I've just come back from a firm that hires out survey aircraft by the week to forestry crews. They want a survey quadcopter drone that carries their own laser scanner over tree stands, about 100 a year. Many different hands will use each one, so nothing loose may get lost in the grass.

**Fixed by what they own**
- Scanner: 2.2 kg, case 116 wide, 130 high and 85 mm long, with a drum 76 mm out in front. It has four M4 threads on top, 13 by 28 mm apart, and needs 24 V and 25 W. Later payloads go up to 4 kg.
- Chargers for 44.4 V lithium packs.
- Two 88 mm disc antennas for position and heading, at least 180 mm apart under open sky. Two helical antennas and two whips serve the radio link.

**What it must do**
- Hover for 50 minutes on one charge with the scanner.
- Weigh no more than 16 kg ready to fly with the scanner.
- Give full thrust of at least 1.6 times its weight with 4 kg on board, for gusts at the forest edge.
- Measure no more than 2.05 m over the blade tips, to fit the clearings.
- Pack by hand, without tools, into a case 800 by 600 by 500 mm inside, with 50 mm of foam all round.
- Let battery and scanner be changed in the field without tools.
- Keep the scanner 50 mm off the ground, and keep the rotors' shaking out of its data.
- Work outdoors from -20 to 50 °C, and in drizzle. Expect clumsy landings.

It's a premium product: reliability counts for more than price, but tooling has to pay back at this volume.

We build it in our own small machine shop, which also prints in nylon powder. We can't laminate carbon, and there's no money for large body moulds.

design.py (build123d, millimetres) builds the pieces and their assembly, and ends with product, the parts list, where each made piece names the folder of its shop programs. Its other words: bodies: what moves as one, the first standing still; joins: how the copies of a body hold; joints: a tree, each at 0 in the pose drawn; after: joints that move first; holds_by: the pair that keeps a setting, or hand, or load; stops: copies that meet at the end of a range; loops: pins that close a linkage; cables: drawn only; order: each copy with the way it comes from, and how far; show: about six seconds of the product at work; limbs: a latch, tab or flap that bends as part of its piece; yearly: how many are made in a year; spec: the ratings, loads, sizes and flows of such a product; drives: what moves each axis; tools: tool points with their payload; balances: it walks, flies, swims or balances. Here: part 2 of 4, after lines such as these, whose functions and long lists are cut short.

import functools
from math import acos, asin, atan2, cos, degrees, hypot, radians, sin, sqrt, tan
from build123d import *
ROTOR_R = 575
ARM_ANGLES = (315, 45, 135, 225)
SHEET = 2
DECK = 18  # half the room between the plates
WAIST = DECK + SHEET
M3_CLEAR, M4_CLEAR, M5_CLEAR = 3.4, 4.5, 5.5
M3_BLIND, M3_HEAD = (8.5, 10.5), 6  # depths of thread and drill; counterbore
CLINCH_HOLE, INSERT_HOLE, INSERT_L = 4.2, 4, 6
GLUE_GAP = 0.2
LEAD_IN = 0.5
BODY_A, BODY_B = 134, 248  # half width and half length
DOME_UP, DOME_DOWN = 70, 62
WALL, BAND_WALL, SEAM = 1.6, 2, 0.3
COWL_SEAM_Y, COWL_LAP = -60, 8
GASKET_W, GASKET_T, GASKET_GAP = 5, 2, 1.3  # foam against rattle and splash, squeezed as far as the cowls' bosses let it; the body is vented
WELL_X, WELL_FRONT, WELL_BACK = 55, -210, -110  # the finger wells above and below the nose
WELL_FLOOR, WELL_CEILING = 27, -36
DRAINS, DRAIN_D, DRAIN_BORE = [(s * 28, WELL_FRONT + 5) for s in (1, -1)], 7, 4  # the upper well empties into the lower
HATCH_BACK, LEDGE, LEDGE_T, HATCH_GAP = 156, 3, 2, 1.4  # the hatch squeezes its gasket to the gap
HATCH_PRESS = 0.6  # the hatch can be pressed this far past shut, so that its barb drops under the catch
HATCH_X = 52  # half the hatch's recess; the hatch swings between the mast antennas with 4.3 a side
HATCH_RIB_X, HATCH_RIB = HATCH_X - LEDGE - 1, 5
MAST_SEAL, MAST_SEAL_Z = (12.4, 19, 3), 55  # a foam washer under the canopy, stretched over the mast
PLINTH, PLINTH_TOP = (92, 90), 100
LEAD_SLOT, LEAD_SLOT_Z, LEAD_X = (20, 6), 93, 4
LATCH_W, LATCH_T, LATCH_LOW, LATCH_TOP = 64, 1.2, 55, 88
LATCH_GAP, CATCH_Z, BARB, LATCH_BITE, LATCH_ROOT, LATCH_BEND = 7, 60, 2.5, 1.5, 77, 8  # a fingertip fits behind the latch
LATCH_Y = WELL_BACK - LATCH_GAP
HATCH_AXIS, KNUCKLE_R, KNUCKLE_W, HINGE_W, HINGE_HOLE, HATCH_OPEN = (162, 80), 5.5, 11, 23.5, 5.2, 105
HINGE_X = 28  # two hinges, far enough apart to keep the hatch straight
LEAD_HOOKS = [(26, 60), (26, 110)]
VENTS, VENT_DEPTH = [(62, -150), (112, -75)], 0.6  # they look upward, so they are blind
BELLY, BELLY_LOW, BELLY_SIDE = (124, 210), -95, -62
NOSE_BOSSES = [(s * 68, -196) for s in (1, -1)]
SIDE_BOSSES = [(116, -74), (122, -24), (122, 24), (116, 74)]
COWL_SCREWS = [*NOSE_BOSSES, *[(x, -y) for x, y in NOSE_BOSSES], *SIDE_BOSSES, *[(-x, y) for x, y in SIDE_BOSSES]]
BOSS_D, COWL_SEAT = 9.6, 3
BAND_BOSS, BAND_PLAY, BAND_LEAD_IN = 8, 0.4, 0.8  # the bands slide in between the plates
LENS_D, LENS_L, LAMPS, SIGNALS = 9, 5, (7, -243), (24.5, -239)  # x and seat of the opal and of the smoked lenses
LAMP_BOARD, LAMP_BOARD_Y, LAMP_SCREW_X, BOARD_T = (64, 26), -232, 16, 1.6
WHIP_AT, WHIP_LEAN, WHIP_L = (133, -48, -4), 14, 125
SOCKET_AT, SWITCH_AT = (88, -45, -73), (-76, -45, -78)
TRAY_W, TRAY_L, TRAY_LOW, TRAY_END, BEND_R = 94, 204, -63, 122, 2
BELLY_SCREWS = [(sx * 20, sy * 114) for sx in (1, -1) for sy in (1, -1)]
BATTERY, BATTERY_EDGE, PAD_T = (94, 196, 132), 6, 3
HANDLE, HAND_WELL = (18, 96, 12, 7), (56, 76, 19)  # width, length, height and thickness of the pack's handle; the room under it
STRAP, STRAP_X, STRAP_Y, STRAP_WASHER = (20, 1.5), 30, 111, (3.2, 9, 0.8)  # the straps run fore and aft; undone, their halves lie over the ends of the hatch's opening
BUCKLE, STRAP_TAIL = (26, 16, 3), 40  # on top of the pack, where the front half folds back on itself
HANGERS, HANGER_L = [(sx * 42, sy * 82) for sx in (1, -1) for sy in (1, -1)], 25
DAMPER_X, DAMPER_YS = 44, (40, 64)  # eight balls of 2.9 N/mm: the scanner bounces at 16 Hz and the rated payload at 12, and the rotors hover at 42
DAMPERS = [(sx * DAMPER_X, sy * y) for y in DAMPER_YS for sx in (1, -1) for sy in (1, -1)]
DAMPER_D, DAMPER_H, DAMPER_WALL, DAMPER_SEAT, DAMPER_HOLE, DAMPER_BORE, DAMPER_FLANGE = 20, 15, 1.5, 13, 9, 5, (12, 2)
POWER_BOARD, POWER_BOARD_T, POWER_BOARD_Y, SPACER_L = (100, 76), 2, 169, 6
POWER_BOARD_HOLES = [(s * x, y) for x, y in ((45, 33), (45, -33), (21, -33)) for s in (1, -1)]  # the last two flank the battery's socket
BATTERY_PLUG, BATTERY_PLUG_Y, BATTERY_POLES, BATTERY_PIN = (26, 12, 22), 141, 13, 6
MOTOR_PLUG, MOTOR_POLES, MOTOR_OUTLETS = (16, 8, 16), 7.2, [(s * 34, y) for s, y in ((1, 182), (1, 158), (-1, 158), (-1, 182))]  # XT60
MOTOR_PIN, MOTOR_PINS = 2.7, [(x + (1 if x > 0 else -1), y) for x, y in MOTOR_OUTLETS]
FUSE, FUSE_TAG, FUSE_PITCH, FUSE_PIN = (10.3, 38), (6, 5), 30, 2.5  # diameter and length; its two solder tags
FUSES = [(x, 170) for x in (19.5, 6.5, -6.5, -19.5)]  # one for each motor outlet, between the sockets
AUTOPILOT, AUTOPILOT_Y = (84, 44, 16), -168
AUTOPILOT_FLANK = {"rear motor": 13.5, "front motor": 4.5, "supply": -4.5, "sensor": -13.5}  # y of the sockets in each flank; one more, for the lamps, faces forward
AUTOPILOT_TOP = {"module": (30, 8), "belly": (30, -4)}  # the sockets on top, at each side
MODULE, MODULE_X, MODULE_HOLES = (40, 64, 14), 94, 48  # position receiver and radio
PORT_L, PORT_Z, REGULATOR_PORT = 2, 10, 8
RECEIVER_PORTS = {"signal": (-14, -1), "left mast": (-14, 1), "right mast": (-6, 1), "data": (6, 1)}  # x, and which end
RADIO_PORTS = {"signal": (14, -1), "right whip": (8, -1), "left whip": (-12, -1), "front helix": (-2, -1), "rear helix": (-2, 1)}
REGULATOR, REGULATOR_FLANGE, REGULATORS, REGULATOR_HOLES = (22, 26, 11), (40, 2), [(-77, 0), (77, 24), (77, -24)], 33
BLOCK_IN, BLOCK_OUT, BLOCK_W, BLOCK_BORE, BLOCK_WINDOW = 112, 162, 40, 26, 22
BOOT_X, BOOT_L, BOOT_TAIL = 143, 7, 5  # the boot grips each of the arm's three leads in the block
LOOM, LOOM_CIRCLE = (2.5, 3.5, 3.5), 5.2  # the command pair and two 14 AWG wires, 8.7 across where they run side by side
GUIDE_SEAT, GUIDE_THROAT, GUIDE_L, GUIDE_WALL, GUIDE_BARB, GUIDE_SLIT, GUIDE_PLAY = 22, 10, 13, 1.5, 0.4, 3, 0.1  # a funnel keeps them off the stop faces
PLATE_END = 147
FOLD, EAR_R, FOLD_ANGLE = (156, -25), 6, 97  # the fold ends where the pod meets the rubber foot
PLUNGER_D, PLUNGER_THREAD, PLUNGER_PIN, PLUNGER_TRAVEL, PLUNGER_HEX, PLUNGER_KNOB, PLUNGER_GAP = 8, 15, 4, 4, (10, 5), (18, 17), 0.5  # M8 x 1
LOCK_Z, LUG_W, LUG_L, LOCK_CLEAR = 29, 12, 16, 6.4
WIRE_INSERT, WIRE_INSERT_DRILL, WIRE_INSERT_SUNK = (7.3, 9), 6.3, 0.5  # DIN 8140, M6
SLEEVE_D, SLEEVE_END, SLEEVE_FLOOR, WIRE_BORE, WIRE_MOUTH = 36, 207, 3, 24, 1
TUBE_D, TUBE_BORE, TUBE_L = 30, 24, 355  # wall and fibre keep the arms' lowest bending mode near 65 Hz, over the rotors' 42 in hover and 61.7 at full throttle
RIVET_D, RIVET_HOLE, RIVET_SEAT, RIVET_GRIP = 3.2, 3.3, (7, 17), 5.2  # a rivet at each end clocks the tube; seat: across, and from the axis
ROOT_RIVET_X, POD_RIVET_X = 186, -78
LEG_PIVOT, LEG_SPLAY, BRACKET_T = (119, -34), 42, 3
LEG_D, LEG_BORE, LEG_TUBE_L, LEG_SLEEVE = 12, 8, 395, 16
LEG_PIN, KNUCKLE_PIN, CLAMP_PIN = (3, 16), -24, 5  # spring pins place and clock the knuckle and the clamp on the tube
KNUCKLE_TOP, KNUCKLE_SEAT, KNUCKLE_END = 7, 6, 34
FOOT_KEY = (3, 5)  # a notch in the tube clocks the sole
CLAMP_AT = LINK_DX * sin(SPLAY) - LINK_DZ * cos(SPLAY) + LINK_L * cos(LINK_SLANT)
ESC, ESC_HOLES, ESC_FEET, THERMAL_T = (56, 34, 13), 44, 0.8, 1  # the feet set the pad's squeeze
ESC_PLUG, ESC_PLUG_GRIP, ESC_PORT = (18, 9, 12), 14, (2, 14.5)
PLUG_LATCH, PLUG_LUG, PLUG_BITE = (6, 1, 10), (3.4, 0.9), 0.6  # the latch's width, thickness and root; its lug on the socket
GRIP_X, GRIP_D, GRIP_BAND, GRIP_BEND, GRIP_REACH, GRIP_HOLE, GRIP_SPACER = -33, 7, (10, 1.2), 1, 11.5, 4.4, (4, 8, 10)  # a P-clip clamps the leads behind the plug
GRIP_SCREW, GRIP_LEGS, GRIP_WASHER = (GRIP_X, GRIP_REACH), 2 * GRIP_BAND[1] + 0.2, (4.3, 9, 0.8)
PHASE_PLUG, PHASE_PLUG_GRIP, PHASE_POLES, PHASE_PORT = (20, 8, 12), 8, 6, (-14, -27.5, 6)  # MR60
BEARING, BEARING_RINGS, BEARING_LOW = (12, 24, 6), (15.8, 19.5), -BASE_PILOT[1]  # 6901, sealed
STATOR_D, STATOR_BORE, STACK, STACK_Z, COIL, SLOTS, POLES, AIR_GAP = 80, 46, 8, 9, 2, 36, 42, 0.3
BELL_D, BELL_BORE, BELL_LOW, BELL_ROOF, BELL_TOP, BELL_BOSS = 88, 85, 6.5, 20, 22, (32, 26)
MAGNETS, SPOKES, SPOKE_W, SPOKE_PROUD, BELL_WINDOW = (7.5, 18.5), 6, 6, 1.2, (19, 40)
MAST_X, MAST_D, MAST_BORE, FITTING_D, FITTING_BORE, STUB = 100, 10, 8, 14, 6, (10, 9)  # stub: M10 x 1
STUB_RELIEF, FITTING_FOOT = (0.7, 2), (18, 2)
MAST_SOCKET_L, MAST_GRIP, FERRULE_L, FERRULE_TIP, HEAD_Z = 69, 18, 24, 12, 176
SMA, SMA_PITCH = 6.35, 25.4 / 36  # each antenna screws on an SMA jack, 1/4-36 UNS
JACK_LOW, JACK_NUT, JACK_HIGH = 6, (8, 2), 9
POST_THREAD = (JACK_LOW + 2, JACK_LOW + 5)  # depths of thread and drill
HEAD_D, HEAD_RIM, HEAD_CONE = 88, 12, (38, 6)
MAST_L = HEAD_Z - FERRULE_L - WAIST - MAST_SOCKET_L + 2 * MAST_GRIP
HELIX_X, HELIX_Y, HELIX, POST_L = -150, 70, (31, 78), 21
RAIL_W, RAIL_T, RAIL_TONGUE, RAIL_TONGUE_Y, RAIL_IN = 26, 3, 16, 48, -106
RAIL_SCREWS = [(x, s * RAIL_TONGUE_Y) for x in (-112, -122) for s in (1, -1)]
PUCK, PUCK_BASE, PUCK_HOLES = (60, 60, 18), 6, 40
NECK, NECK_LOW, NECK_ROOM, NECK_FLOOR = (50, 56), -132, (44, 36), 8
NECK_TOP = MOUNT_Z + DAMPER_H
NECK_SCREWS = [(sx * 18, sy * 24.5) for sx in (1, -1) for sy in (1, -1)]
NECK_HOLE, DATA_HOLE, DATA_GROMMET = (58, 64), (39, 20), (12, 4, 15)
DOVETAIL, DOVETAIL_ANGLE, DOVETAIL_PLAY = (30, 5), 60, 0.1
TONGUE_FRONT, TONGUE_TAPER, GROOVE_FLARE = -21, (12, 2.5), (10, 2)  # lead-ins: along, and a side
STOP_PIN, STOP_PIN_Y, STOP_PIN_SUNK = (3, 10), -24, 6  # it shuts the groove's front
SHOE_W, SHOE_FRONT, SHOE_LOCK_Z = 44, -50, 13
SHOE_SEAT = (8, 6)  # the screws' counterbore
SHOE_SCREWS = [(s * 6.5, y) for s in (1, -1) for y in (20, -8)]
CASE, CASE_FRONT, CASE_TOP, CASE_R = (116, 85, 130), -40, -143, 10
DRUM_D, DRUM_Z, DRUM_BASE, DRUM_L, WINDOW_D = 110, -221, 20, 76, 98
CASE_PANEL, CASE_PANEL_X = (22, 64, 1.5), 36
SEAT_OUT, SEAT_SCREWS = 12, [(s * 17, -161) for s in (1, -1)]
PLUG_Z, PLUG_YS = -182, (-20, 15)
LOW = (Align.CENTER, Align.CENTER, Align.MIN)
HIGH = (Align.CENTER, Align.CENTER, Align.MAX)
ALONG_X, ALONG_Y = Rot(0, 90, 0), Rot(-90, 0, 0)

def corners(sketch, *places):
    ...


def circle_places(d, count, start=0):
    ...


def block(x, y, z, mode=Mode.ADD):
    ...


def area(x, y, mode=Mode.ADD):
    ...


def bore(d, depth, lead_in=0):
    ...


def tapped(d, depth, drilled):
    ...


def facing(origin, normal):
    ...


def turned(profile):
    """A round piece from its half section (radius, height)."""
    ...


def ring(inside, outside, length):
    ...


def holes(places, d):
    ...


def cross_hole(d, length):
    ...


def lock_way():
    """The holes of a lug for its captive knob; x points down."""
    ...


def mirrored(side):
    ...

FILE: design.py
@functools.cache
def dome(side, inset=0):
    """The oval above (1) or below (-1) the waist."""
    with BuildPart() as oval:
        Sphere(1, arc_size1=0 if side > 0 else -90, arc_size2=90 if side > 0 else 0, align=None)
        scale(by=(BODY_A - inset, BODY_B - inset, (DOME_UP if side > 0 else DOME_DOWN) - inset), about=(0, 0, 0))
    return oval.part.transform_geometry(Matrix([[1, 0, 0, 0], [0, 1, 0, 0], [0, 0, 1, side * WAIST], [0, 0, 0, 1]]))


def dome_height(x, y):
    return WAIST + DOME_UP * sqrt(1 - (x / BODY_A) ** 2 - (y / BODY_B) ** 2)


def rim_strip(toward, clear, inset, wide):
    """A strip along the waist's oval, between two arms and clear of their axes."""
    corner = clear * sqrt(2)
    with BuildSketch() as strip:
        with Locations(Location((0, 0), toward)):
            Polygon((corner, 0), (corner + BODY_B, -BODY_B), (corner + BODY_B, BODY_B), align=None)
        Ellipse(BODY_A - inset, BODY_B - inset, mode=Mode.INTERSECT)
        Ellipse(BODY_A - inset - wide, BODY_B - inset - wide, mode=Mode.SUBTRACT)
    return strip.sketch


def gasket(toward, half=BODY_B):
    with BuildPart() as piece:
        with BuildSketch():
            add(rim_strip(toward, BLOCK_W / 2 + 5, SEAM, GASKET_W))
            area((-BODY_A, BODY_A), (-half, half), Mode.INTERSECT)
        extrude(amount=GASKET_T)
    return piece.part


def make_end_gasket():
    return gasket(90)


def make_side_gasket():
    return gasket(0)


def make_rail_gasket():
    return gasket(180, RAIL_TONGUE_Y - RAIL_TONGUE / 2 - 0.5)


def make_hatch_gasket():
    top = WAIST + DOME_UP
    with BuildPart() as tape:
        block((-HATCH_X, HATCH_X), (WELL_BACK + LEDGE, HATCH_BACK), (WAIST + 1, top))
        block((LEDGE - HATCH_X, HATCH_X - LEDGE), (WELL_BACK + 2 * LEDGE, HATCH_BACK - LEDGE), (WAIST, top), Mode.SUBTRACT)
        add(dome(1, WALL + HATCH_GAP - GASKET_T), mode=Mode.INTERSECT)
        add(dome(1, WALL + HATCH_GAP), mode=Mode.SUBTRACT)
    return tape.part


def make_mast_seal():
    return ring(*MAST_SEAL)


def make_lead_seal():
    with BuildPart() as seal:
        with BuildSketch():
            Rectangle(LEAD_SLOT[0] + 0.4, LEAD_SLOT[1] + 0.4)
            holes([(LEAD_X, 0)], 2.5)
        extrude(amount=PAD_T)
    return seal.part


def gasket_room(side):
    with BuildPart() as room:
        with BuildSketch(Plane.XY.offset(side * WAIST)):
            Rectangle(3 * BODY_A, 3 * BODY_B)
            Ellipse(BODY_A - GASKET_W - 2 * SEAM, BODY_B - GASKET_W - 2 * SEAM, mode=Mode.SUBTRACT)
        extrude(amount=GASKET_GAP, both=True)
    return room.part


def band(toward, bosses):
    """The stretch of the waist band between two arms, with the bosses that the cowl screws pass."""
    with BuildPart() as piece:
        extrude(rim_strip(toward, BLOCK_W / 2 + SEAM, 0, BAND_WALL), WAIST, both=True)
        with BuildSketch():
            for x, y in bosses:
                with Locations(Location((x, y), degrees(atan2(y / BODY_B ** 2, x / BODY_A ** 2)))):
                    area((0, 25), (-1, 1))
            Ellipse(BODY_A - 1, BODY_B - 1, mode=Mode.INTERSECT)
        extrude(amount=DECK - 2, both=True)
        r, top = BAND_BOSS / 2, DECK - BAND_PLAY
        with Locations(*bosses):
            add(turned([(0, -DECK), (r - BAND_LEAD_IN, -DECK), (r, BAND_LEAD_IN - DECK), (r, top - BAND_LEAD_IN), (r - BAND_LEAD_IN, top), (0, top)]))
            Cylinder(M3_CLEAR / 2 + 0.1, 2 * DECK, mode=Mode.SUBTRACT)
    return piece.part


LENSES = [(s * x, y) for x, y in (LAMPS, SIGNALS) for s in (1, -1)]


def make_nose_band():
    with BuildPart() as piece:
        add(band(-90, NOSE_BOSSES))
        with BuildSketch():
            area((-LAMP_BOARD[0] / 2, LAMP_BOARD[0] / 2), (-BODY_B, LAMP_BOARD_Y - 4))
            Ellipse(BODY_A - 1, BODY_B - 1, mode=Mode.INTERSECT)
        extrude(amount=LENS_D / 2 + 2, both=True)
        with Locations(*[facing((s * LAMP_SCREW_X, LAMP_BOARD_Y, 0), (0, 1, 0)) for s in (1, -1)]):
            Cylinder(3.2, 5, align=HIGH)
            bore(2.3, 10)
        for x, y in LENSES:
            with Locations(facing((x, y, 0), (0, 1, 0))):
                bore(LENS_D + 0.2, 12)
                Cylinder(LENS_D / 2 - 1, LAMP_BOARD_Y - y, align=LOW, mode=Mode.SUBTRACT)
    return piece.part


def make_tail_band():
    with BuildPart() as piece:
        add(band(90, [(x, -y) for x, y in NOSE_BOSSES]))
        with Locations((0, BODY_B - 8, 0)):
            with GridLocations(8, 0, 7, 1):
                Box(3, 24, 22, mode=Mode.SUBTRACT)  # vents for the distribution board
    return piece.part


WHIP_SEAT = 6


def side_band(side):
    x, y, z = WHIP_AT
    with BuildPart() as piece:
        add(band(90 - 90 * side, [(side * bx, by) for bx, by in SIDE_BOSSES]))
        with Locations(facing((side * x, y, z), (side, 0, 0))):
            Cylinder(7, WHIP_SEAT, align=HIGH)
            bore(6.4, WHIP_SEAT)
        if side < 0:  # the helical antennas' leads
            with Locations(*[facing((-BODY_A, s * (HELIX_Y - 8), -8), (-1, 0, 0)) for s in (1, -1)]):
                bore(7, 10)
    return piece.part


def make_right_band():
    return side_band(1)


def make_left_band():
    return side_band(-1)


def arm_notches(x, half, z):
    for angle in ARM_ANGLES:
        with Locations(Rot(0, 0, angle)):
            block((x, BODY_B), (-half, half), z, Mode.SUBTRACT)


@functools.cache
def upper_shell():
    top, front = WAIST + DOME_UP + 5, WELL_BACK + LEDGE
    with BuildPart() as rim:  # the ledge for the hatch's gasket, and a thick patch under its hinges
        block((-HATCH_X - LEDGE, HATCH_X + LEDGE), (WELL_BACK, HATCH_BACK + LEDGE), (WAIST + 1, top))
        block((-HINGE_X - HINGE_W, HINGE_X + HINGE_W), (HATCH_BACK, HATCH_AXIS[0] + 36), (WAIST + 1, top))
        add(dome(1, WALL + HATCH_GAP + LEDGE_T), mode=Mode.SUBTRACT)
    with BuildPart() as room:
        add(dome(1, WALL))
        add(rim.part, mode=Mode.SUBTRACT)
        block((-WELL_X - WALL, WELL_X + WALL), (WELL_FRONT - WALL, front), (WELL_FLOOR - WALL, top), Mode.SUBTRACT)
        with Locations(*[(x, y, top) for x, y in COWL_SCREWS]):
            bore(BOSS_D - 1, top)
    with BuildPart() as land:  # the pressed hatch stops on it
        block((-LATCH_W / 2, LATCH_W / 2), (WELL_BACK - 2, front), (WAIST + 1, top))
        add(dome(1, WALL + HATCH_PRESS), mode=Mode.INTERSECT)
    with BuildPart() as seat:
        block((-HATCH_X, HATCH_X), (WELL_BACK - 1, HATCH_BACK), (WAIST + 1, top))
        add(dome(1, WALL + HATCH_GAP), mode=Mode.SUBTRACT)
        add(land.part, mode=Mode.SUBTRACT)
    with BuildPart() as vents:
        with Locations(*[(s * x, y, dome_height(x, y)) for x, y in VENTS for s in (1, -1)]):
            Box(2, 12, 12)
        add(dome(1, VENT_DEPTH), mode=Mode.SUBTRACT)
    with BuildPart() as shell:
        add(dome(1))
        add(room.part, mode=Mode.SUBTRACT)
        add([seat.part, vents.part, gasket_room(1)], mode=Mode.SUBTRACT)
        block((-WELL_X, WELL_X), (WELL_FRONT, WELL_BACK), (WELL_FLOOR, top), Mode.SUBTRACT)
        block((LEDGE - HATCH_X, HATCH_X - LEDGE), (front + LEDGE, HATCH_BACK - LEDGE), (WAIST, top), Mode.SUBTRACT)
        arm_notches(BLOCK_OUT - 2 * EAR_R - 1, LUG_W / 2 + 1.5, (WAIST, LOCK_Z + LUG_W / 2 + 1.5))
        with Locations(*[facing((x, y, WAIST), (0, 0, -1)) for x, y in COWL_SCREWS]):
            bore(INSERT_HOLE, INSERT_L + 3)
    return shell.part


def make_nose_cowl():
    z, rim = (WAIST + COWL_LAP, WAIST + DOME_UP), HATCH_X + LEDGE
    with BuildPart() as tongue:  # it is bonded under the canopy
        for s in (1, -1):
            block((s * (rim + SEAM), s * BODY_A), (COWL_SEAM_Y - 1, COWL_SEAM_Y + COWL_LAP), z)
        add(dome(1, WALL + 0.1), mode=Mode.INTERSECT)
    with BuildPart() as lap:
        for s in (1, -1):
            block((s * (rim - 1), s * BODY_A), (COWL_SEAM_Y - COWL_LAP, COWL_SEAM_Y - SEAM / 2), z)
        add(dome(1, WALL / 2), mode=Mode.INTERSECT)
        add(tongue.part)
        add(dome(1, 2 * WALL + 0.1), mode=Mode.SUBTRACT)
    with BuildPart() as cowl:
        add(upper_shell())
        split(bisect_by=Plane.XZ.offset(SEAM / 2 - COWL_SEAM_Y))
        add(lap.part)
        with Locations(*[(x, y, WELL_FLOOR) for x, y in DRAINS]):
            Cylinder(DRAIN_D / 2, WELL_FLOOR - WELL_CEILING, align=HIGH)
            bore(DRAIN_BORE, WELL_FLOOR - WELL_CEILING)
        with BuildSketch(Plane.YZ):  # the latch's catch
            tip = LATCH_Y + BARB - LATCH_BITE
            Polygon((WELL_BACK, CATCH_Z), (WELL_BACK, CATCH_Z + 12), (tip, CATCH_Z + 1.5), (tip, CATCH_Z), align=None)
        extrude(amount=LATCH_W / 4, both=True)
    return cowl.part


def make_canopy():
    (y, z), half, lean = HATCH_AXIS, HINGE_W / 2, radians(HATCH_OPEN)
    stop = lambda rise: (y + (KNUCKLE_R - rise * cos(lean)) / sin(lean), z + rise)
    with BuildPart() as hinge:
        with BuildSketch(Plane.YZ):
            with Locations(HATCH_AXIS):
                Circle(KNUCKLE_R)
            area((y - KNUCKLE_R, y + KNUCKLE_R + 1), (z - 20, z))
        extrude(amount=half, both=True)
        block((-KNUCKLE_W / 2 - SEAM, KNUCKLE_W / 2 + SEAM), (y - 6, y + 6), (z - 20, z + 6), Mode.SUBTRACT)
        with BuildSketch(Plane.YZ):  # the open hatch leans on this bar
            Polygon((y + KNUCKLE_R + 0.7, z - 24), (y + 25, z - 24), (y + 13, z + 10), stop(10), stop(6), (y + KNUCKLE_R + 0.7, z), align=None)
        extrude(amount=half, both=True)
        with Locations(facing((half, y, z), (1, 0, 0))):
            bore(HINGE_HOLE, HINGE_W)
    with BuildPart() as hinges:
        with GridLocations(2 * HINGE_X, 0, 2, 1):
            add(hinge.part)
        add(dome(1, WALL / 2), mode=Mode.SUBTRACT)
    with BuildPart() as collars:  # flat seats for the masts' seals
        with Locations((MAST_X, 0, MAST_SEAL_Z), (-MAST_X, 0, MAST_SEAL_Z)):
            Cylinder(MAST_SEAL[1] / 2, DOME_UP, align=LOW)
        add(dome(1, WALL / 2), mode=Mode.INTERSECT)
    with BuildPart() as canopy:
        add(upper_shell())
        split(bisect_by=Plane.XZ.offset(-SEAM / 2 - COWL_SEAM_Y), keep=Keep.BOTTOM)
        add([hinges.part, collars.part])
        with Locations((MAST_X, 0, PLINTH_TOP), (-MAST_X, 0, PLINTH_TOP)):
            bore(FITTING_D + 1, PLINTH_TOP)
        for s in (1, -1):
            block((-BODY_A, RAIL_IN), (s * RAIL_TONGUE_Y - RAIL_TONGUE / 2 - 0.5, s * RAIL_TONGUE_Y + RAIL_TONGUE / 2 + 0.5), (WAIST, WAIST + RAIL_T + 0.5), Mode.SUBTRACT)
    return canopy.part


def make_hatch():
    (y, z), top = HATCH_AXIS, WAIST + DOME_UP + 5
    with BuildPart() as knuckle:
        with BuildSketch(Plane.YZ):
            with Locations(HATCH_AXIS):
                Circle(KNUCKLE_R)
            Polygon((y, z + KNUCKLE_R), (y - 16, z + KNUCKLE_R), (y - 44, z - 1), (y - 44, z - 6), (HATCH_BACK - SEAM, z - 13), (HATCH_BACK - SEAM, z - 4.5), (y, z - 4.5), align=None)
            holes([HATCH_AXIS], HINGE_HOLE)
        extrude(amount=KNUCKLE_W / 2, both=True)
    with BuildPart() as plinth:
        with BuildSketch(Plane.XY.offset(PLINTH_TOP)):
            RectangleRounded(*PLINTH, 9)
        extrude(amount=-25)
        fillet(plinth.edges().group_by(Axis.Z)[-1], 2)
    with BuildPart() as room:
        add(dome(1, WALL))
        block((-LATCH_W, LATCH_W), (-BODY_B, LATCH_Y), (WAIST, top), Mode.SUBTRACT)
        with BuildSketch(Plane.XY.offset(PLINTH_TOP - 2)):
            RectangleRounded(PLINTH[0] - 4, PLINTH[1] - 4, 7)
        extrude(amount=-30)
        block((WALL - LATCH_W / 2, LATCH_W / 2 - WALL), (WELL_BACK + 3 * LEDGE, 0), (WAIST, LATCH_TOP - WALL))
    with BuildPart() as ribs:  # they stiffen the edges over the gasket
        for s in (1, -1):
            block((s * (HATCH_RIB_X - WALL), s * HATCH_RIB_X), (WELL_BACK + 3 * LEDGE, HATCH_BACK - 2 * LEDGE), (WAIST + 1, top))
        add(dome(1, WALL / 2), mode=Mode.INTERSECT)
        add(dome(1, WALL + HATCH_RIB), mode=Mode.SUBTRACT)
    with BuildPart() as hatch:
        block((SEAM - HATCH_X, HATCH_X - SEAM), (WELL_BACK, HATCH_BACK - SEAM), (LATCH_LOW, top))
        add(dome(1), mode=Mode.INTERSECT)
        block((-LATCH_W / 2, LATCH_W / 2), (LATCH_Y - LATCH_T, 0), (LATCH_LOW, LATCH_TOP))  # the latch and its raised tongue
        add(plinth.part)
        with GridLocations(2 * HINGE_X, 0, 2, 1):
            add(knuckle.part)
        add(room.part, mode=Mode.SUBTRACT)
        add(ribs.part)
        with BuildSketch(Plane.YZ):  # the barb
            Polygon((LATCH_Y, CATCH_Z - 0.1), (LATCH_Y, LATCH_LOW), (LATCH_Y + BARB, CATCH_Z - 1.2), (LATCH_Y + BARB, CATCH_Z - 0.1), align=None)
        extrude(amount=LATCH_W / 4, both=True)
        for hx, hy in LEAD_HOOKS:  # they keep the compass lead off the battery
            with BuildSketch(Plane.XZ.offset(-hy)):
                with Locations((hx, dome_height(hx, hy) - WALL)):
                    Polygon((-4, 1.2), (-4, -6.5), (4, -6.5), (4, -2.8), (2.6, -2.8), (2.6, -5), (-2.6, -5), (-2.6, 1.2), align=None)
            extrude(amount=2, both=True)
        with Locations((0, -PLINTH[1] / 2, LEAD_SLOT_Z)):
            Box(LEAD_SLOT[0], 8, LEAD_SLOT[1], mode=Mode.SUBTRACT)
        with Locations(*[(s * PUCK_HOLES / 2, 0, PLINTH_TOP) for s in (1, -1)]):
            bore(M3_CLEAR, 3)
    return hatch.part


def lower_cowl(end):
    """The half of the underside toward the nose (-1) or the tail (1)."""
    low, screws = -WAIST - DOME_DOWN - 5, [(x, y) for x, y in COWL_SCREWS if y * end > 0]
    with BuildPart() as room:
        add(dome(-1, WALL))
        with Locations(*screws):
            bore(BOSS_D, -low)
        with Locations((0, 0, BELLY_SIDE)):  # a rib round the opening ties the sides to the middle
            Box(BELLY[0] + 2 * (SEAM + WALL), BELLY[1] + 2 * (SEAM + WALL), -low, align=HIGH, mode=Mode.SUBTRACT)
        if end < 0:
            block((-WELL_X - WALL, WELL_X + WALL), (WELL_FRONT - WALL, 0), (low, WELL_CEILING + WALL), Mode.SUBTRACT)
    with BuildPart() as cowl:
        add(dome(-1))
        add(room.part, mode=Mode.SUBTRACT)
        add(gasket_room(-1), mode=Mode.SUBTRACT)
        if end < 0:
            block((-WELL_X, WELL_X), (WELL_FRONT, 0), (low, WELL_CEILING), Mode.SUBTRACT)
            with Locations(*[(x, y, -WAIST) for x, y in DRAINS]):
                bore(DRAIN_D + 2 * SEAM, -low)
            for (x, y, z), d, hole in ((SOCKET_AT, 24, 12.3), (SWITCH_AT, 14, 6.4)):  # flat seats
                with BuildPart(mode=Mode.PRIVATE) as cup:
                    with Locations((x, y, z)):
                        Cylinder(d / 2 + WALL, 30, align=LOW)
                    add(dome(-1, WALL / 2), mode=Mode.SUBTRACT)
                add(cup.part)
                with Locations((x, y, -WAIST - 10)):
                    bore(d, -WAIST - 10 - z - SHEET)
                    bore(hole, -low)
        block((-BODY_A - 1, BODY_A + 1), (end * SEAM / 2, -end * (BODY_B + 1)), (low, 0), Mode.SUBTRACT)
        Box(BELLY[0] + 2 * SEAM, BELLY[1] + 2 * SEAM, -2 * low, mode=Mode.SUBTRACT)
        with BuildSketch():  # the legs' ways
            with PolarLocations(LEG_PIVOT[0] + 29, 4, ARM_ANGLES[0]):
                SlotCenterToCenter(60, LEG_SLEEVE + 4)
        extrude(amount=low, mode=Mode.SUBTRACT)
        arm_notches(PLATE_END - 4, BLOCK_W / 2 + 4, (low, 0))
        with Locations(*screws):
            bore(M3_CLEAR + 0.2, -low)
        with Locations(*[(x, y, -WAIST - COWL_SEAT) for x, y in screws]):
            bore(6.4, -low)
    return cowl.part


def make_chin_cowl():
    return lower_cowl(-1)


def make_tail_cowl():
    return lower_cowl(1)


def make_belly_box():
    (w, l), high = BELLY, -WAIST - BELLY_LOW
    with BuildPart() as box:
        with BuildSketch(Plane.XY.offset(BELLY_LOW)):
            RectangleRounded(w, l, 4)
        extrude(amount=high - 3)
        fillet(box.edges().group_by(Axis.Z)[0], 2)
        with BuildSketch(Plane.XY.offset(-WAIST)):  # tabs
            RectangleRounded(60, 2 * TRAY_END - 2, 3)
            holes(BELLY_SCREWS, M3_CLEAR)
        extrude(amount=-4)
        with BuildSketch(Plane.XY.offset(BELLY_LOW + WALL)):
            RectangleRounded(w - 2 * WALL, l - 2 * WALL, 4 - WALL)
        extrude(amount=high, mode=Mode.SUBTRACT)
        block((-w, w), (20 - l / 2, l / 2 - 20), (BELLY_SIDE, 0), Mode.SUBTRACT)
        with BuildSketch(Plane.XY.offset(BELLY_LOW)):
            RectangleRounded(*NECK_HOLE, 4)
            with Locations((DATA_HOLE[0] - 8, DATA_HOLE[1])):
                SlotCenterToCenter(16, 8)  # the data lead slips out sideways
        extrude(amount=WALL, mode=Mode.SUBTRACT)
    return box.part


def lens_profile():
    r = LENS_D / 2
    return [(0, 0), (r - 0.3, 0), (r, 0.3), (r, LENS_L - 0.8), (r - 0.8, LENS_L), (0, LENS_L)]


def make_lens():
    return turned(lens_profile())


# ---------------------------------------------------------------- masts and antenna rail

def fitting(length):
    """A round fitting with a foot, an M10 x 1 stub under it and a bore for the coaxial lead."""
    r, stub, end, (deep, wide) = FITTING_D / 2, STUB[0] / 2, -STUB[1], STUB_RELIEF
    with BuildPart() as piece:
        add(turned([(0, end), (stub - deep, end), (stub, end + deep), (stub, -wide), (stub - deep, -wide), (stub - deep, 0),
                    (r, 0), (r, length - LEAD_IN), (r - LEAD_IN, length), (0, length)]))
        Cylinder(FITTING_FOOT[0] / 2, FITTING_FOOT[1], align=LOW)
        with Locations(facing((0, 0, end), (0, 0, -1))):
            bore(FITTING_BORE, length - end - POST_THREAD[1])
    return piece.part


def make_mast_socket():
    with BuildPart() as socket:
        add(fitting(MAST_SOCKET_L))
        with Locations((0, 0, MAST_SOCKET_L)):
            bore(MAST_D + GLUE_GAP, MAST_GRIP, LEAD_IN)
    return socket.part


def make_mast_ferrule():
    with BuildPart() as ferrule:
        add(turned([(0, 0), (FITTING_D / 2, 0), (FITTING_D / 2, JACK_LOW), (FERRULE_TIP / 2, FERRULE_L), (0, FERRULE_L)]))
        with Locations((0, 0, FERRULE_L)):
            bore(MAST_D + GLUE_GAP, MAST_GRIP, 0.3)
            bore(SMA, FERRULE_L)
    return ferrule.part


def make_antenna_post():
    with BuildPart() as post:
        add(fitting(POST_L))
        with Locations((0, 0, POST_L)):
            tapped(SMA, *POST_THREAD)
    return post.part


def make_antenna_rail():
    with BuildPart() as rail:
        with BuildSketch() as outline:
            with Locations((HELIX_X, 0)):
                SlotCenterToCenter(2 * HELIX_Y, RAIL_W, rotation=90)
                SlotCenterToCenter(2 * HELIX_Y - 50, RAIL_W - 16, rotation=90, mode=Mode.SUBTRACT)
            for s in (1, -1):
                area((HELIX_X + RAIL_W / 2 - 1, RAIL_IN), (s * RAIL_TONGUE_Y - RAIL_TONGUE / 2, s * RAIL_TONGUE_Y + RAIL_TONGUE / 2))
            fillet([v for v in outline.vertices() if v.X > HELIX_X + RAIL_W / 2 - 1 and abs(v.Y) < HELIX_Y - 1], 2)
            holes([(HELIX_X, HELIX_Y), (HELIX_X, -HELIX_Y)], STUB[0] + 0.3)
            holes(RAIL_SCREWS, M3_CLEAR)
        extrude(amount=RAIL_T)
    return rail.part


# ---------------------------------------------------------------- payload mount

def make_mount_plate():
    with BuildPart() as plate:
        with BuildSketch():
            RectangleRounded(2 * DAMPER_X + 18, 2 * HANGERS[0][1] + 14, 7)
            RectangleRounded(*NECK_HOLE, 4, mode=Mode.SUBTRACT)
            with GridLocations(0, 124, 1, 2):
                RectangleRounded(48, 36, 8, mode=Mode.SUBTRACT)
            holes([DATA_HOLE], DATA_GROMMET[0])
            holes(HANGERS, M3_CLEAR)
            holes(DAMPERS, DAMPER_HOLE)
        extrude(amount=SHEET)
    return plate.part


def make_payload_plate():
    with BuildPart() as plate:
        with BuildSketch():
            RectangleRounded(2 * DAMPER_X + 16, 2 * DAMPER_YS[1] + 16, 8)
            with GridLocations(2 * DAMPER_X + 16, 0, 2, 1):
                RectangleRounded(48, 2 * DAMPER_YS[0] - 16, 8, mode=Mode.SUBTRACT)
            with GridLocations(0, 2 * DAMPER_YS[1] + 16, 1, 2):
                RectangleRounded(52, 48, 12, mode=Mode.SUBTRACT)
            RectangleRounded(34, 34, 8, mode=Mode.SUBTRACT)
            holes(NECK_SCREWS, M3_CLEAR)
            holes(DAMPERS, DAMPER_HOLE)
        extrude(amount=SHEET)
    return plate.part

SHOE_T, SHOE_BACK = NECK_LOW - CASE_TOP, NECK[1] / 2 + LUG_L
TONGUE_ROOT, GROOVE_ROOT = [DOVETAIL[0] / 2 + play - (DOVETAIL[1] + play) / tan(radians(DOVETAIL_ANGLE)) for play in (0, DOVETAIL_PLAY)]
TONGUE_FLANK = [(TONGUE_ROOT - TONGUE_TAPER[1], TONGUE_FRONT), (TONGUE_ROOT, TONGUE_FRONT + TONGUE_TAPER[0]), (TONGUE_ROOT, SHOE_BACK)]
GROOVE_FLANK = [(GROOVE_ROOT, -NECK[1] / 2), (GROOVE_ROOT, NECK[1] / 2 - GROOVE_FLARE[0]), (GROOVE_ROOT + GROOVE_FLARE[1], NECK[1] / 2)]
GROOVE_DEPTH = DOVETAIL[1] + DOVETAIL_PLAY


def dovetail(flank, high):
    """A dovetail with square ends, from the plan of its right flank at the root."""
    with BuildPart() as piece:
        with BuildSketch():
            Polygon(*mirrored(flank), align=None)
        extrude(amount=high, taper=DOVETAIL_ANGLE - 90)
        block((-NECK[0], NECK[0]), (flank[0][1], flank[-1][1]), (0, high), Mode.INTERSECT)
    return piece.part


def make_payload_neck():
    high = NECK_TOP - NECK_LOW
    with BuildPart() as neck:
        with BuildSketch():
            RectangleRounded(*NECK, 3)
        extrude(amount=high)
        with BuildSketch(Plane.XY.offset(NECK_FLOOR)):
            RectangleRounded(*NECK_ROOM, 6.5)
        extrude(amount=high, mode=Mode.SUBTRACT)
        add(dovetail(GROOVE_FLANK, GROOVE_DEPTH), mode=Mode.SUBTRACT)
        with Locations(facing((0, STOP_PIN_Y, GROOVE_DEPTH), (0, 0, -1))):
            bore(STOP_PIN[0], STOP_PIN_SUNK)
            bore(STOP_PIN[0] - 0.2, STOP_PIN_SUNK + 1)
        with Locations(*[(x, y, high) for x, y in NECK_SCREWS]):
            tapped(3, *M3_BLIND)
        with Locations(facing((0, NECK[1] / 2, SHOE_LOCK_Z), (0, 1, 0))):
            bore(WIRE_INSERT[0], (NECK[1] - NECK_ROOM[1]) / 2)
    return neck.part


def make_payload_shoe():
    with BuildPart() as shoe:
        add(dovetail(TONGUE_FLANK, DOVETAIL[1]))
        with BuildSketch():
            area((-SHOE_W / 2, SHOE_W / 2), (SHOE_FRONT + SHOE_W / 2, SHOE_BACK))
            with Locations((0, SHOE_FRONT + SHOE_W / 2)):
                Circle(SHOE_W / 2)
        extrude(amount=-SHOE_T)
        block((-LUG_W / 2, LUG_W / 2), (NECK[1] / 2, SHOE_BACK), (0, SHOE_LOCK_Z + LUG_W / 2))  # the lock's lug
        with Locations(Pos(0, SHOE_BACK, SHOE_LOCK_Z) * ALONG_Y * Rot(0, 0, 90)):
            lock_way()
        with Locations(*[(x, y, DOVETAIL[1]) for x, y in SHOE_SCREWS]):
            bore(M4_CLEAR, SHOE_T + DOVETAIL[1])
            bore(*SHOE_SEAT)
    return shoe.part


# ---------------------------------------------------------------- circuit boards

def make_power_board():
    with BuildPart() as board:
        with BuildSketch():
            RectangleRounded(*POWER_BOARD, 3)
            holes(POWER_BOARD_HOLES, 3.2)
            holes([(s * BATTERY_POLES / 2, BATTERY_PLUG_Y - POWER_BOARD_Y) for s in (1, -1)], BATTERY_PIN)
            holes([(x, y - POWER_BOARD_Y + s * MOTOR_POLES / 2) for x, y in MOTOR_PINS for s in (1, -1)], MOTOR_PIN)
            holes([(x, y - POWER_BOARD_Y + s * FUSE_PITCH / 2) for x, y in FUSES for s in (1, -1)], FUSE_PIN)
        extrude(amount=POWER_BOARD_T)
    return board.part


def make_lamp_board():
    with BuildPart() as board:
        with BuildSketch():
            RectangleRounded(*LAMP_BOARD, 2)
            holes([(LAMP_SCREW_X, 0), (-LAMP_SCREW_X, 0)], 3.2)
        extrude(amount=BOARD_T)
    return board.part


# ---------------------------------------------------------------- bought units

def make_arm_tube():
    start = BLOCK_OUT + SLEEVE_FLOOR
    with BuildPart() as tube:
        add(ring(TUBE_BORE, TUBE_D, TUBE_L))
        with Locations(facing((0, TUBE_D / 2, ROOT_RIVET_X - start), (0, 1, 0)), facing((-TUBE_D / 2, 0, ROTOR_R + POD_RIVET_X - start), (-1, 0, 0))):
            bore(RIVET_HOLE, RIVET_GRIP)
    return tube.part


def make_leg_tube():
    pivot = LEG_TUBE_L + KNUCKLE_SEAT
    with BuildPart() as tube:
        add(ring(LEG_BORE, LEG_D, LEG_TUBE_L))
        with Locations((0, 0, pivot + KNUCKLE_PIN), (0, 0, pivot - CLAMP_AT + CLAMP_PIN)):  # on the neutral axis of the landing load
            cross_hole(LEG_PIN[0] + 0.1, LEG_SLEEVE)
        block((0, LEG_D), (-FOOT_KEY[0] / 2, FOOT_KEY[0] / 2), (0, FOOT_KEY[1]), Mode.SUBTRACT)
    return tube.part


LOOM_PLACES = circle_places(LOOM_CIRCLE, len(LOOM), 90)  # across the arm, and up


def make_loom_boot():
    r, tail = (BLOCK_BORE - GLUE_GAP) / 2, GUIDE_THROAT / 2 + 0.5
    with BuildPart() as boot:
        add(turned([(0, 0), (r - LEAD_IN, 0), (r, LEAD_IN), (r, BOOT_L), (tail + 2, BOOT_L), (tail, BOOT_L + BOOT_TAIL), (0, BOOT_L + BOOT_TAIL)]))
        for d, (across, up) in zip(LOOM, LOOM_PLACES):
            with Locations((-up, across, BOOT_L + BOOT_TAIL)):
                bore(d, BOOT_L + BOOT_TAIL)
    return boot.part


def make_catch_body():
    with BuildPart() as body:
        Cylinder(PLUNGER_D / 2, PLUNGER_THREAD, align=HIGH)
        chamfer(body.edges().group_by(Axis.Z)[0], 0.6)
        with BuildSketch():
            RegularPolygon(PLUNGER_HEX[0] / 2, 6, major_radius=False)
        extrude(amount=PLUNGER_HEX[1])
        Cylinder(PLUNGER_PIN / 2 + 0.03, 4 * PLUNGER_THREAD, mode=Mode.SUBTRACT)
    return body.part


def make_catch_pin():
    low, r, high, tip = PLUNGER_HEX[1] + 0.3, PLUNGER_KNOB[0] / 2, PLUNGER_KNOB[1], -PLUNGER_THREAD - PLUNGER_TRAVEL
    with BuildPart() as pin:
        with Locations((0, 0, tip)):
            Cylinder(PLUNGER_PIN / 2, low + 1 - tip, align=LOW)
        chamfer(pin.edges().group_by(Axis.Z)[0], 0.3)
        with BuildSketch(Plane.XZ):
            with BuildLine():
                neck = Spline((0.62 * r, low), (0.94 * r, low + 0.55 * high), tangents=((-0.1, 1), (1, 0.9)))
                rim = ThreePointArc(neck @ 1, (r, low + 0.65 * high), (0.93 * r, low + 0.76 * high))
                crown = Spline(rim @ 1, (0, low + high), tangents=((-0.6, 0.5), (-1, 0)))
                Polyline(crown @ 1, (0, low), neck @ 0)
            make_face()
        revolve(axis=Axis.Z)
    return pin.part


def make_loom_clamp():
    (wide, t), end = GRIP_BAND, GRIP_REACH + GRIP_BAND[0] / 2
    r, bend, upper = (GRIP_D + t) / 2, GRIP_BEND + t / 2, GRIP_LEGS - t / 2  # to the middle of the band
    centre = r + t / 2
    fall = degrees(asin((centre - upper - bend) / (r + bend)))
    knee = (r + bend) * cos(radians(fall))
    with BuildPart() as band:
        with BuildLine(Plane.XZ) as path:
            Line((end, t / 2), (0, t / 2))
            CenterArc((0, centre), r, -90, -270 - fall)
            CenterArc((knee, upper + bend), bend, 180 - fall, 90 + fall)
            Line((knee, upper), (end, upper))
        with BuildSketch(Plane((end, 0, t / 2), x_dir=(0, 1, 0), z_dir=(-1, 0, 0))):
            Rectangle(wide, t)
        sweep(path=path.line)
        with Locations((GRIP_REACH, 0, GRIP_LEGS)):
            bore(GRIP_HOLE, GRIP_LEGS)
        fillet(band.edges().filter_by(Axis.Z).group_by(Axis.X)[-1], 0.4 * wide)
    return band.part


def make_mast_tube():
    return ring(MAST_BORE, MAST_D, MAST_L)


def make_stator():
    r = STATOR_D / 2
    with BuildPart() as stator:
        with BuildSketch(Plane.XY.offset(STACK_Z)):
            Circle(r)
            Circle(STATOR_BORE / 2, mode=Mode.SUBTRACT)
            with PolarLocations(r - 5, SLOTS, 180 / SLOTS):
                Rectangle(13, 0.8, mode=Mode.SUBTRACT)
        extrude(amount=STACK)
        with Locations((0, 0, STACK_Z + STACK / 2)):
            with PolarLocations(r - 6.5, SLOTS):
                Box(9.5, 4, STACK + 2 * COIL)
    return stator.part


def make_magnet_ring():
    r = STATOR_D / 2 + AIR_GAP
    with BuildPart() as magnets:
        with BuildSketch(Plane.XY.offset(MAGNETS[0])):
            Circle(BELL_BORE / 2 - 0.025)
            Circle(r, mode=Mode.SUBTRACT)
            with PolarLocations(r, POLES):
                Rectangle(2.6, 1, mode=Mode.SUBTRACT)
        extrude(amount=MAGNETS[1] - MAGNETS[0])
    return magnets.part


def make_bearing_inner():
    return ring(BEARING[0], BEARING_RINGS[0], BEARING[2])


def make_bearing_outer():
    return ring(BEARING_RINGS[0] + 0.1, BEARING[1], BEARING[2])


ESC_SOCKET = Pos(ESC_PORT[0], 0, ESC_PORT[1]) * Rot(0, -90, 0) * Rot(0, 0, 90)
PHASE_SOCKET = Pos(*PHASE_PORT) * ALONG_X * Rot(0, 0, 90)


def make_speed_controller():
    l, w, h = ESC
    with BuildPart() as unit:
        with BuildSketch(Plane.XY.offset(ESC_FEET)):
            RectangleRounded(l, w, 4)
        extrude(amount=h - 4)
        with Locations((ESC_HOLES / 2, 0), (-ESC_HOLES / 2, 0)):
            Cylinder(3.5, ESC_FEET, align=LOW)
        with Locations((15, 0, h - 3)):
            with GridLocations(0, 11, 1, 2):
                Cylinder(5, 22, rotation=(0, 90, 0))  # capacitors
        add(ESC_SOCKET * power_socket(ESC_PLUG))
        block((ESC_PORT[0] - ESC_PLUG[2] / 2, ESC_PORT[0]), (-ESC_PLUG[1] / 2, ESC_PLUG[1] / 2), (h / 2, ESC_PORT[1]))
        with BuildSketch(Plane.XZ):  # the lug for the plug's latch
            mouth, top = ESC_PORT[0] - ESC_PLUG[2], ESC_PORT[1] + ESC_PLUG[1] / 2
            Polygon((mouth + 1, top), (mouth + 1 + PLUG_LUG[0], top), (mouth + 1 + PLUG_LUG[0], top + PLUG_LUG[1]), (mouth + PLUG_LUG[0], top + PLUG_LUG[1]), align=None)
        extrude(amount=PLUG_LATCH[0] / 2, both=True)
        add(PHASE_SOCKET * power_socket(PHASE_PLUG))
        block((PHASE_PORT[0], PHASE_PORT[0] + PHASE_PLUG[2] / 2), (PHASE_PORT[1], 0), (PHASE_PORT[2] - 2, PHASE_PORT[2] + 2))
        with Locations(*[facing((s * ESC_HOLES / 2, 0, 0), (0, 0, -1)) for s in (1, -1)]):
            bore(3, 8)
    return unit.part


def jack():
    """A small round jack, on a face at z = 0."""
    return turned([(0, -PORT_L), (2.2, -PORT_L), (2.2, PORT_L), (1.2, PORT_L), (1.2, PORT_L / 2), (0, PORT_L / 2)])


def keyed_socket():
    """A small socket for a lead, on a face at z = 0."""
    with BuildPart() as socket:
        extrude(keyed((6, 4.5)), PORT_L, both=True)
        extrude(Pos(0, 0, PORT_L) * keyed((6, 4.5), 1), -PORT_L / 2, mode=Mode.SUBTRACT)
    return socket.part


def module(size):
    with BuildPart() as unit:
        with BuildSketch():
            RectangleRounded(*size[:2], 3)
        extrude(amount=size[2])
        chamfer(unit.edges().group_by(Axis.Z)[-1], 1)
        with Locations((0, 0, size[2])):
            with GridLocations(4, 0, int(size[0] / 4) - 2, 1):
                Box(2, size[1] - 10, 3, mode=Mode.SUBTRACT)  # cooling ribs
    return unit.part


def side_module(ports):
    with BuildPart() as unit:
        add(module(MODULE))
        with Locations(*[facing((0, s * MODULE_HOLES / 2, 0), (0, 0, -1)) for s in (1, -1)]):
            bore(3, 7)
        for name, (x, end) in ports.items():  # the antennas' jacks are MMCX
            add(Pos(x, end * MODULE[1] / 2, PORT_Z) * Rot(-90 * end, 0, 0) * (keyed_socket() if name in ("signal", "data") else jack()))
    return unit.part


def make_receiver():
    return side_module(RECEIVER_PORTS)


def make_radio():
    return side_module(RADIO_PORTS)


def make_regulator():
    with BuildPart() as unit:
        with BuildSketch():
            RectangleRounded(REGULATOR[0], REGULATOR_FLANGE[0], 3)
            holes(pair(0, REGULATOR_HOLES / 2), M3_CLEAR)
        extrude(amount=REGULATOR_FLANGE[1])
        add(module(REGULATOR))
        with Locations(*[(0, s * REGULATOR_PORT, REGULATOR[2]) for s in (1, -1)]):
            add(keyed_socket())
    return unit.part


def make_autopilot():
    x, y, z = AUTOPILOT[0] / 2, AUTOPILOT[1] / 2, AUTOPILOT[2]
    with BuildPart() as unit:
        with BuildSketch():
            RectangleRounded(*AUTOPILOT[:2], 4)
        extrude(amount=AUTOPILOT[2])
        chamfer(unit.edges().group_by(Axis.Z)[-1], 1.5)
        for s in (1, -1):
            with Locations(*[Pos(s * x, at, z / 2) * Rot(0, 90 * s, 0) * Rot(0, 0, 90) for at in AUTOPILOT_FLANK.values()], *[Pos(s * px, py, z) for px, py in AUTOPILOT_TOP.values()]):
                add(keyed_socket())
        add(Pos(0, -y, z / 2) * Rot(90, 0, 0) * keyed_socket())
    return unit.part


def make_battery():
    top, (wide, long, high, thick) = BATTERY[2], HANDLE
    with BuildPart() as pack:
        Box(*BATTERY, align=LOW)
        fillet(pack.edges(), BATTERY_EDGE)
        with BuildSketch(Plane.XY.offset(top)):
            RectangleRounded(*HAND_WELL[:2], 6)
        extrude(amount=-HAND_WELL[2], mode=Mode.SUBTRACT)
        with BuildSketch(Plane.YZ):  # the handle, over the centre of mass
            with Locations((0, top)):
                RectangleRounded(long, 2 * high, 10)
                RectangleRounded(HAND_WELL[1], 2 * (high - thick), 4, mode=Mode.SUBTRACT)
            area((-long, long), (0, top), Mode.SUBTRACT)
        extrude(amount=wide / 2, both=True)
    return pack.part


def make_battery_strap():
    (wide, t), r, high = STRAP, BATTERY_EDGE, BATTERY_Z + BATTERY[2] - WAIST
    flat, knee, end = BATTERY[1] / 2 - r, STRAP_Y - STRAP_WASHER[1] / 2 - 0.2, STRAP_Y + STRAP_WASHER[1]
    wrap = atan2(high - r, knee - t - flat) + asin(r / hypot(high - r, knee - t - flat))  # round the pack's edge
    inner, outer = [(flat + (r + up) * tan(wrap / 2), high + up) for up in (0, t)]
    with BuildPart() as strap:
        with BuildSketch(Plane.YZ) as section:
            Polygon(*mirrored([inner, (knee - t, 0), (end, 0), (end, t), (knee - t + t * tan(wrap / 2), t), outer]), align=None)
            fillet(corners(section, *mirrored([outer])), r + t)
            fillet(corners(section, *mirrored([inner])), r)
            area((-STRAP_TAIL, 0), (high, high + 2 * t))
        extrude(amount=wide / 2, both=True)
        with Locations((0, STRAP_Y, t), (0, -STRAP_Y, t)):
            bore(M3_CLEAR, t)
    return strap.part


def make_strap_buckle():
    wide, long, bar = BUCKLE
    with BuildPart() as buckle:
        with BuildSketch():
            RectangleRounded(wide, long, bar)
            Rectangle(STRAP[0], long - 2 * bar, mode=Mode.SUBTRACT)
        extrude(amount=bar)
    return buckle.part


def keyed(size, inset=0):
    with BuildSketch() as outline:
        Rectangle(size[0] - 2 * inset, size[1] - 2 * inset)
        chamfer(outline.vertices().group_by(Axis.X)[0], size[1] / 4 - 0.6 * inset)
    return outline.sketch


def power_socket(size):
    with BuildPart() as socket:
        extrude(keyed(size), size[2])
        extrude(Pos(0, 0, size[2]) * keyed(size, 1), -size[2] / 2, mode=Mode.SUBTRACT)
    return socket.part


def power_plug(size, grip):
    with BuildPart() as plug:
        extrude(keyed(size), grip)
        extrude(keyed(size, 0.99), 0.5 - size[2] / 2)
    return plug.part


def make_battery_socket():
    return power_socket(BATTERY_PLUG)


def make_battery_plug():
    return power_plug(BATTERY_PLUG, BATTERY_PLUG[2])


def make_motor_socket():
    return power_socket(MOTOR_PLUG)


def make_motor_plug():
    return power_plug(MOTOR_PLUG, MOTOR_PLUG[2] / 2)


def make_motor_fuse():
    d, long = FUSE
    with BuildPart() as fuse:
        with Locations((0, 0, d / 2 + 0.3)):
            Cylinder(d / 2, long, rotation=(90, 0, 0))
        with GridLocations(0, FUSE_PITCH, 1, 2):
            Box(*FUSE_TAG, d / 2, align=LOW)
    return fuse.part


def make_controller_plug():
    (wide, t, root), catch = PLUG_LATCH, -1.2 - PLUG_LUG[0]
    under = ESC_PLUG[1] / 2 + PLUG_LUG[1] + 0.2
    barb = under - 0.2 - PLUG_BITE
    with BuildPart() as plug:
        add(power_plug(ESC_PLUG, ESC_PLUG_GRIP))
        with BuildSketch(Plane.YZ):  # the latch
            Polygon((0, ESC_PLUG_GRIP), (-under - t, ESC_PLUG_GRIP), (-under - t, catch - 2.5), (-under, catch - 2.5), (-barb, catch - 0.5), (-barb, catch), (-under, catch), (-under, root), (0, root), align=None)
        extrude(amount=wide / 2, both=True)
    return plug.part


def make_phase_plug():
    return power_plug(PHASE_PLUG, PHASE_PLUG_GRIP)


def make_antenna_jack():
    with BuildPart() as piece:
        add(turned([(0, -JACK_LOW), (SMA / 2, -JACK_LOW), (SMA / 2, JACK_HIGH), (2.3, JACK_HIGH), (2.3, JACK_HIGH - 2), (0, JACK_HIGH - 2)]))
        with BuildSketch():
            RegularPolygon(JACK_NUT[0] / 2, 6, major_radius=False)
        extrude(amount=JACK_NUT[1])
    return piece.part


def antenna_socket():
    """The SMA plug in an antenna's base, behind a recess for the jack's hexagon."""
    with Locations(facing((0, 0, 0), (0, 0, -1))):
        bore(JACK_NUT[0] + 2, JACK_NUT[1] + 0.2)
        bore(SMA, JACK_HIGH + 1)


def make_mast_antenna():
    r, (foot, cone) = HEAD_D / 2, HEAD_CONE
    with BuildPart() as head:
        with BuildSketch(Plane.XZ) as section:
            with BuildLine():
                Polyline((0, cone + HEAD_RIM + 2), (0, 0), (foot / 2, 0), (foot / 2, 1.5), (r - 14, cone), (r, cone), (r, cone + HEAD_RIM))
                TangentArc((0, cone + HEAD_RIM + 2), (r, cone + HEAD_RIM), tangent=(1, 0))
            make_face()
            fillet(corners(section, (r, cone), (r, cone + HEAD_RIM)), 3)
        revolve(axis=Axis.Z)
        antenna_socket()
    return head.part


def make_helical_antenna():
    r, h = HELIX[0] / 2, HELIX[1]
    with BuildPart() as antenna:
        add(turned([(0, 0), (r - 0.5, 0), (r + 0.5, 1), (r + 0.5, 18), (r, 19), (r - 0.5, h - 1.5), (r - 2, h), (0, h)]))
        antenna_socket()
    return antenna.part


WHIP_ELBOW = 11


def make_whip_antenna():
    with BuildPart() as whip:
        with Locations(Rot(0, 90, 0)):
            Cylinder(3, WHIP_SEAT + 5, align=HIGH)  # bulkhead thread
            Cylinder(4.5, WHIP_ELBOW, align=LOW)
        with Locations(Location((WHIP_ELBOW, 0, 0), (0, -WHIP_LEAN, 0))):
            add(turned([(0, 6), (4, 6), (5, 5), (5, -22), (3.2, -28), (4, 3 - WHIP_L), (2.5, -WHIP_L), (0, -WHIP_L)]))
    return whip.part


def make_puck_base():
    with BuildPart() as base:
        with BuildSketch():
            RectangleRounded(*PUCK[:2], 7)
        extrude(amount=PUCK_BASE)
        with Locations(*[facing((s * PUCK_HOLES / 2, 0, 0), (0, 0, -1)) for s in (1, -1)]):
            bore(3, PUCK_BASE)
    return base.part


def make_puck_radome():
    with BuildPart() as radome:
        with BuildSketch(Plane.XY.offset(PUCK_BASE)):
            RectangleRounded(*PUCK[:2], 7)
        extrude(amount=PUCK[2] - PUCK_BASE)
        fillet(radome.edges().group_by(Axis.Z)[-1], 6)
        with Locations((0, -PUCK[1] / 2, PUCK_BASE)):
            Box(11, 6, 7, align=LOW)  # the lead's outlet
        with Locations(*[facing((s * PUCK_HOLES / 2, 0, PUCK_BASE), (0, 0, -1)) for s in (1, -1)]):
            bore(3.4, 3)
    return radome.part


def make_payload_socket():
    return turned([(0, 9), (6, 9), (6, 0), (8.5, 0), (8.5, -2), (8, -2), (8, -20), (6, -20), (6, -10), (0, -10)])


def make_payload_plug():
    return turned([(0, -10.5), (6, -10.5), (6, -20), (8, -20), (8, -25), (8.7, -26), (8.7, -36), (4, -42), (0, -42)])


def make_arming_switch():
    return turned([(0, 16), (3, 16), (3, 0), (5, 0), (5, -3), (3.5, -4), (3.5, -13), (1.5, -17), (0, -17)])


def make_scanner_plug():
    return turned([(0, -7), (4, -7), (4, 0), (6, 0), (6, 10), (5.5, 11), (5.5, 26), (3.5, 36), (0, 36)])


def make_data_coupler():
    return turned([(0, 0), (4, 0), (6, 10), (9, 14), (9, 42), (7, 43), (7, 46), (5.5, 46), (5.5, 54), (0, 54)])


DRUM = Plane((0, CASE_FRONT, DRUM_Z), x_dir=(1, 0, 0), z_dir=(0, -1, 0))
CASE_SCREWS = [(sx * (CASE[0] / 2 - 5), z) for sx in (1, -1) for z in (CASE_TOP - 18, CASE_TOP - CASE[2] + 14)]


def make_scanner_case():
    w, l, h = CASE
    with BuildPart() as case:
        with BuildSketch(Plane.XZ.offset(-CASE_FRONT)):
            with Locations((0, CASE_TOP - h / 2)):
                RectangleRounded(w, h, CASE_R)
        extrude(amount=-l)
        fillet(case.edges().group_by(Axis.Y)[0] + case.edges().group_by(Axis.Y)[-1], 2)
        with BuildSketch(Plane.XZ.offset(-CASE_FRONT - 8)):  # the front cover's seam
            with Locations((0, CASE_TOP - h / 2)):
                RectangleRounded(w + 2, h + 2, CASE_R)
                RectangleRounded(w - 1.6, h - 1.6, CASE_R - 0.8, mode=Mode.SUBTRACT)
        extrude(amount=-0.8, mode=Mode.SUBTRACT)
        with BuildSketch(DRUM):
            Circle(DRUM_D / 2)
        extrude(amount=DRUM_BASE)
        with BuildSketch(Plane.XZ.offset(-CASE_FRONT)):  # camera seat
            area((-SHOE_W / 2, SHOE_W / 2), (DRUM_Z + DRUM_D / 2 - 6, CASE_TOP - 0.5))
            area((7 - SHOE_W / 2, SHOE_W / 2 - 7), (CASE_TOP - 5, CASE_TOP), Mode.SUBTRACT)
        extrude(amount=SEAT_OUT)
        with Locations(*[facing((x, y, z), (0, -1, 0)) for y, places in ((CASE_FRONT, CASE_SCREWS), (CASE_FRONT - SEAT_OUT, SEAT_SCREWS)) for x, z in places]):
            bore(6, 2)
            with Locations((0, 0, -2)):
                add(screw(3, 1, 5.5, 1.8, 2))
        with BuildSketch(Plane.XY.offset(CASE_TOP)):  # raised panels beside the shoe
            with Locations(*[(s * CASE_PANEL_X, CASE_FRONT + l - CASE_PANEL[1] / 2 - 6) for s in (1, -1)]):
                RectangleRounded(*CASE_PANEL[:2], 6)
        extrude(amount=CASE_PANEL[2], taper=30)
        with Locations(*[(x, y, CASE_TOP) for x, y in SHOE_SCREWS]):
            bore(4, 9)
        with Locations(*[facing((w / 2, y, PLUG_Z), (1, 0, 0)) for y in PLUG_YS]):
            bore(8, 7.5)
        with Locations(DRUM.offset(DRUM_BASE).location):
            bore(12, 12)  # the head's bearing
    return case.part


def make_scanner_window():
    return ring(WINDOW_D - 4, WINDOW_D, DRUM_L - DRUM_BASE - 4)


def make_scanner_guard():
    long = DRUM_L - DRUM_BASE
    with BuildPart() as guard:
        with Locations((0, 0, long)):
            Cylinder(DRUM_D / 2, 4, align=HIGH)
        chamfer(guard.edges().group_by(Axis.Z)[-1], 1)
        with PolarLocations(DRUM_D / 2 - 3, 6, 15):
            Box(3, 4, long - 4, align=LOW)
    return guard.part


def make_scanner_head():
    long = DRUM_L - DRUM_BASE - 8
    with BuildPart() as head:
        add(turned([(0, -11.9), (5.97, -11.9), (5.97, 0.1), (10, 0.1), (10, 2), (WINDOW_D / 2 - 5, 2), (WINDOW_D / 2 - 5, long), (0, long)]))
        block((-WINDOW_D / 2, WINDOW_D / 2), (-WINDOW_D, -30), (2, long), Mode.SUBTRACT)
        with Locations(*[facing((s * 14, -30, long / 2), (0, -1, 0)) for s in (1, -1)]):
            Cylinder(11, 6, align=LOW)  # sending and receiving lens
    return head.part


def make_damper():
    r, seat, neck, (flange, lip) = DAMPER_D / 2, DAMPER_SEAT / 2, DAMPER_HOLE / 2, DAMPER_FLANGE
    mid, end = DAMPER_H / 2, DAMPER_H / 2 + SHEET
    bulge = ((r - seat) ** 2 + mid ** 2) / (2 * (r - seat))
    with BuildPart() as ball:
        with BuildSketch(Plane.XZ):
            with Locations((r - bulge, 0)):
                Circle(bulge)
            area((0, r + 1), (-mid, mid), Mode.INTERSECT)
            with BuildSketch(mode=Mode.PRIVATE) as hollow:
                with Locations((r - bulge, 0)):
                    Circle(bulge - DAMPER_WALL)
                area((0, r), (DAMPER_WALL - mid, mid - DAMPER_WALL), Mode.INTERSECT)
            add(hollow.sketch, mode=Mode.SUBTRACT)
            for s in (1, -1):
                Polygon(*[(x, s * z) for x, z in ((0, mid), (neck, mid), (neck, end), (flange / 2, end), (flange / 2, end + lip / 3), (neck, end + lip), (0, end + lip))][::s], align=None)
            area((-r, DAMPER_BORE / 2), (-DAMPER_H, DAMPER_H), Mode.SUBTRACT)
        revolve(axis=Axis.Z)
    return ball.part


# ---------------------------------------------------------------- standard fasteners

def screw(d, length, head, high, key, button=False):
    tip = 0.12 * d
    crown = [(head / 2, 0.15 * high), (0.4 * head, 0.6 * high), (0.24 * head, high)] if button else [(head / 2, 0.9 * high), (0.45 * head, high)]
    with BuildPart() as piece:
        add(turned([(0, -length), (d / 2 - tip, -length), (d / 2, tip - length), (d / 2, 0), (head / 2, 0), *crown, (0, high)]))
        with BuildSketch(Plane.XY.offset(high)):
            RegularPolygon(key / 2, 6, major_radius=False)
        extrude(amount=-0.55 * high, mode=Mode.SUBTRACT)
    return piece.part


def cap_screw(d, length):  # ISO 4762
    return screw(d, length, *{3: (5.5, 3, 2.5), 4: (7, 4, 3)}[d])


def button_screw(d, length):  # ISO 7380
    return screw(d, length, *{3: (5.7, 1.65, 2), 4: (7.6, 2.2, 2.5), 5: (9.5, 2.75, 3)}[d], button=True)
